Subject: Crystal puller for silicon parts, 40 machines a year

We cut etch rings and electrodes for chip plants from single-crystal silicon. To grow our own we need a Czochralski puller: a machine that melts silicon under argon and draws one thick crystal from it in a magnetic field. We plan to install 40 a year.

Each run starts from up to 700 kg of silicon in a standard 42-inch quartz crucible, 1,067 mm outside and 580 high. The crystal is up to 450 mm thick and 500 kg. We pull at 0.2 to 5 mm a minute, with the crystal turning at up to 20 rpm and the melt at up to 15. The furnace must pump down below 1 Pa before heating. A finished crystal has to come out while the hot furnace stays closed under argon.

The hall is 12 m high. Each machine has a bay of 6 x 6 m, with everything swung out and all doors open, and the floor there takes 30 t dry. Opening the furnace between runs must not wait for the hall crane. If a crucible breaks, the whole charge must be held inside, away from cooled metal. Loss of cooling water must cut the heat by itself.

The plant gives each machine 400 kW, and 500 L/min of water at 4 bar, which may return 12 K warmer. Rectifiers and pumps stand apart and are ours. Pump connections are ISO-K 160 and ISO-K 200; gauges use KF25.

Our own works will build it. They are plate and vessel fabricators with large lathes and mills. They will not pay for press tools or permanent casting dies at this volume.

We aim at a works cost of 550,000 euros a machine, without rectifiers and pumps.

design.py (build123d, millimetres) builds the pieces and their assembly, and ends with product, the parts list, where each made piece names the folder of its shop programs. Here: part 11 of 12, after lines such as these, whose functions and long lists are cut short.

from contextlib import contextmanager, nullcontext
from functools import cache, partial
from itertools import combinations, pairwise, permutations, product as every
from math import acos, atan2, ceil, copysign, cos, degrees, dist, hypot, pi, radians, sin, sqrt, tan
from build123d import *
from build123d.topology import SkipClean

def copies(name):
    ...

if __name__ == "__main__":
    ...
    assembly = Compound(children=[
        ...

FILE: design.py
        *copies("Neck bellows"),  # Neck bellows
        *copies("Level post"),  # Level post
        *copies("Level plate"),  # Level plate
        *copies("Spindle housing"),  # Spindle housing
        *copies("Head seal"),  # Head seal
        *copies("Head spindle"),  # Head spindle
        *copies("Rope guide"),  # Rope guide
        *copies("Head pulley"),  # Head pulley
        *copies("Head belt"),  # Head belt
        *copies("Head motor bracket"),  # Head motor bracket
        *copies("Head plate"),  # Head plate
        *copies("Winch housing"),  # Winch housing
        *copies("Cover seal"),  # Cover seal
        *copies("Drive cover"),  # Drive cover
        *copies("Nut cover"),  # Nut cover
        *copies("Drum screw"),  # Drum screw
        *copies("Drum shaft"),  # Drum shaft
        *copies("Spline nut"),  # Spline nut
        *copies("Seed drum"),  # Seed drum
        *copies("Winch motor"),  # Winch motor
        *copies("Winch hub"),  # Winch hub
        *copies("Weighing amplifier"),  # Weighing amplifier
        *copies("Counterweight"),  # Counterweight
        *copies("Tower flange"),  # Tower flange
        *copies("Tower tube"),  # Tower tube
        *copies("Tower lid"),  # Tower lid
        *copies("Load cell"),  # Load cell
        *copies("Sheave fork"),  # Sheave fork
        *copies("Sheave"),  # Sheave
        *copies("Sheave pin"),  # Sheave pin
        *copies("Seed chuck"),  # Seed chuck
        *copies("Seed"),  # Seed
        *copies("Seed holder"),  # Seed holder
        *copies("Slip ring post"),  # Slip ring post
        *copies("Slip ring"),  # Slip ring
        *copies("Slip ring rotor"),  # Slip ring rotor
        *copies("Conduit plate"),  # Conduit plate
        *copies("Head conduit"),  # Head conduit
        *copies("Conduit clip"),  # Conduit clip
        *copies("Cap screw M6x16"),  # Cap screw M6x16
        *copies("Cap screw M10x35"),  # Cap screw M10x35
        *copies("Cap screw M12x35"),  # Cap screw M12x35
        *copies("Bearing 6206 outer"),  # Bearing 6206 outer
        *copies("Bearing 6206 inner"),  # Bearing 6206 inner
        *copies("Cap screw M16x50"),  # Cap screw M16x50
        *copies("Cap screw M10x60"),  # Cap screw M10x60
        *copies("Cap screw M8x35"),  # Cap screw M8x35
        *copies("Bearing 6016 outer"),  # Bearing 6016 outer
        *copies("Bearing 6016 inner"),  # Bearing 6016 inner
        *copies("O ring 145x5"),  # O ring 145x5
        *copies("O ring 100x5"),  # O ring 100x5
        *copies("Cap screw M12x60"),  # Cap screw M12x60
        *copies("Bolt M20x65"),  # Bolt M20x65
        *copies("O ring 1545x10"),  # O ring 1545x10
        *copies("O ring 60x3"),  # O ring 60x3
        *copies("O ring 40x3"),  # O ring 40x3
        *copies("Cap screw M6x25"),  # Cap screw M6x25
        *copies("O ring 540x8"),  # O ring 540x8
        *copies("O ring 630x8"),  # O ring 630x8
        *copies("O ring 310x6"),  # O ring 310x6
        *copies("O ring 245x5"),  # O ring 245x5
    ])

    product = {
        "name": "Czochralski crystal puller for silicon parts",
        "yearly": 40,
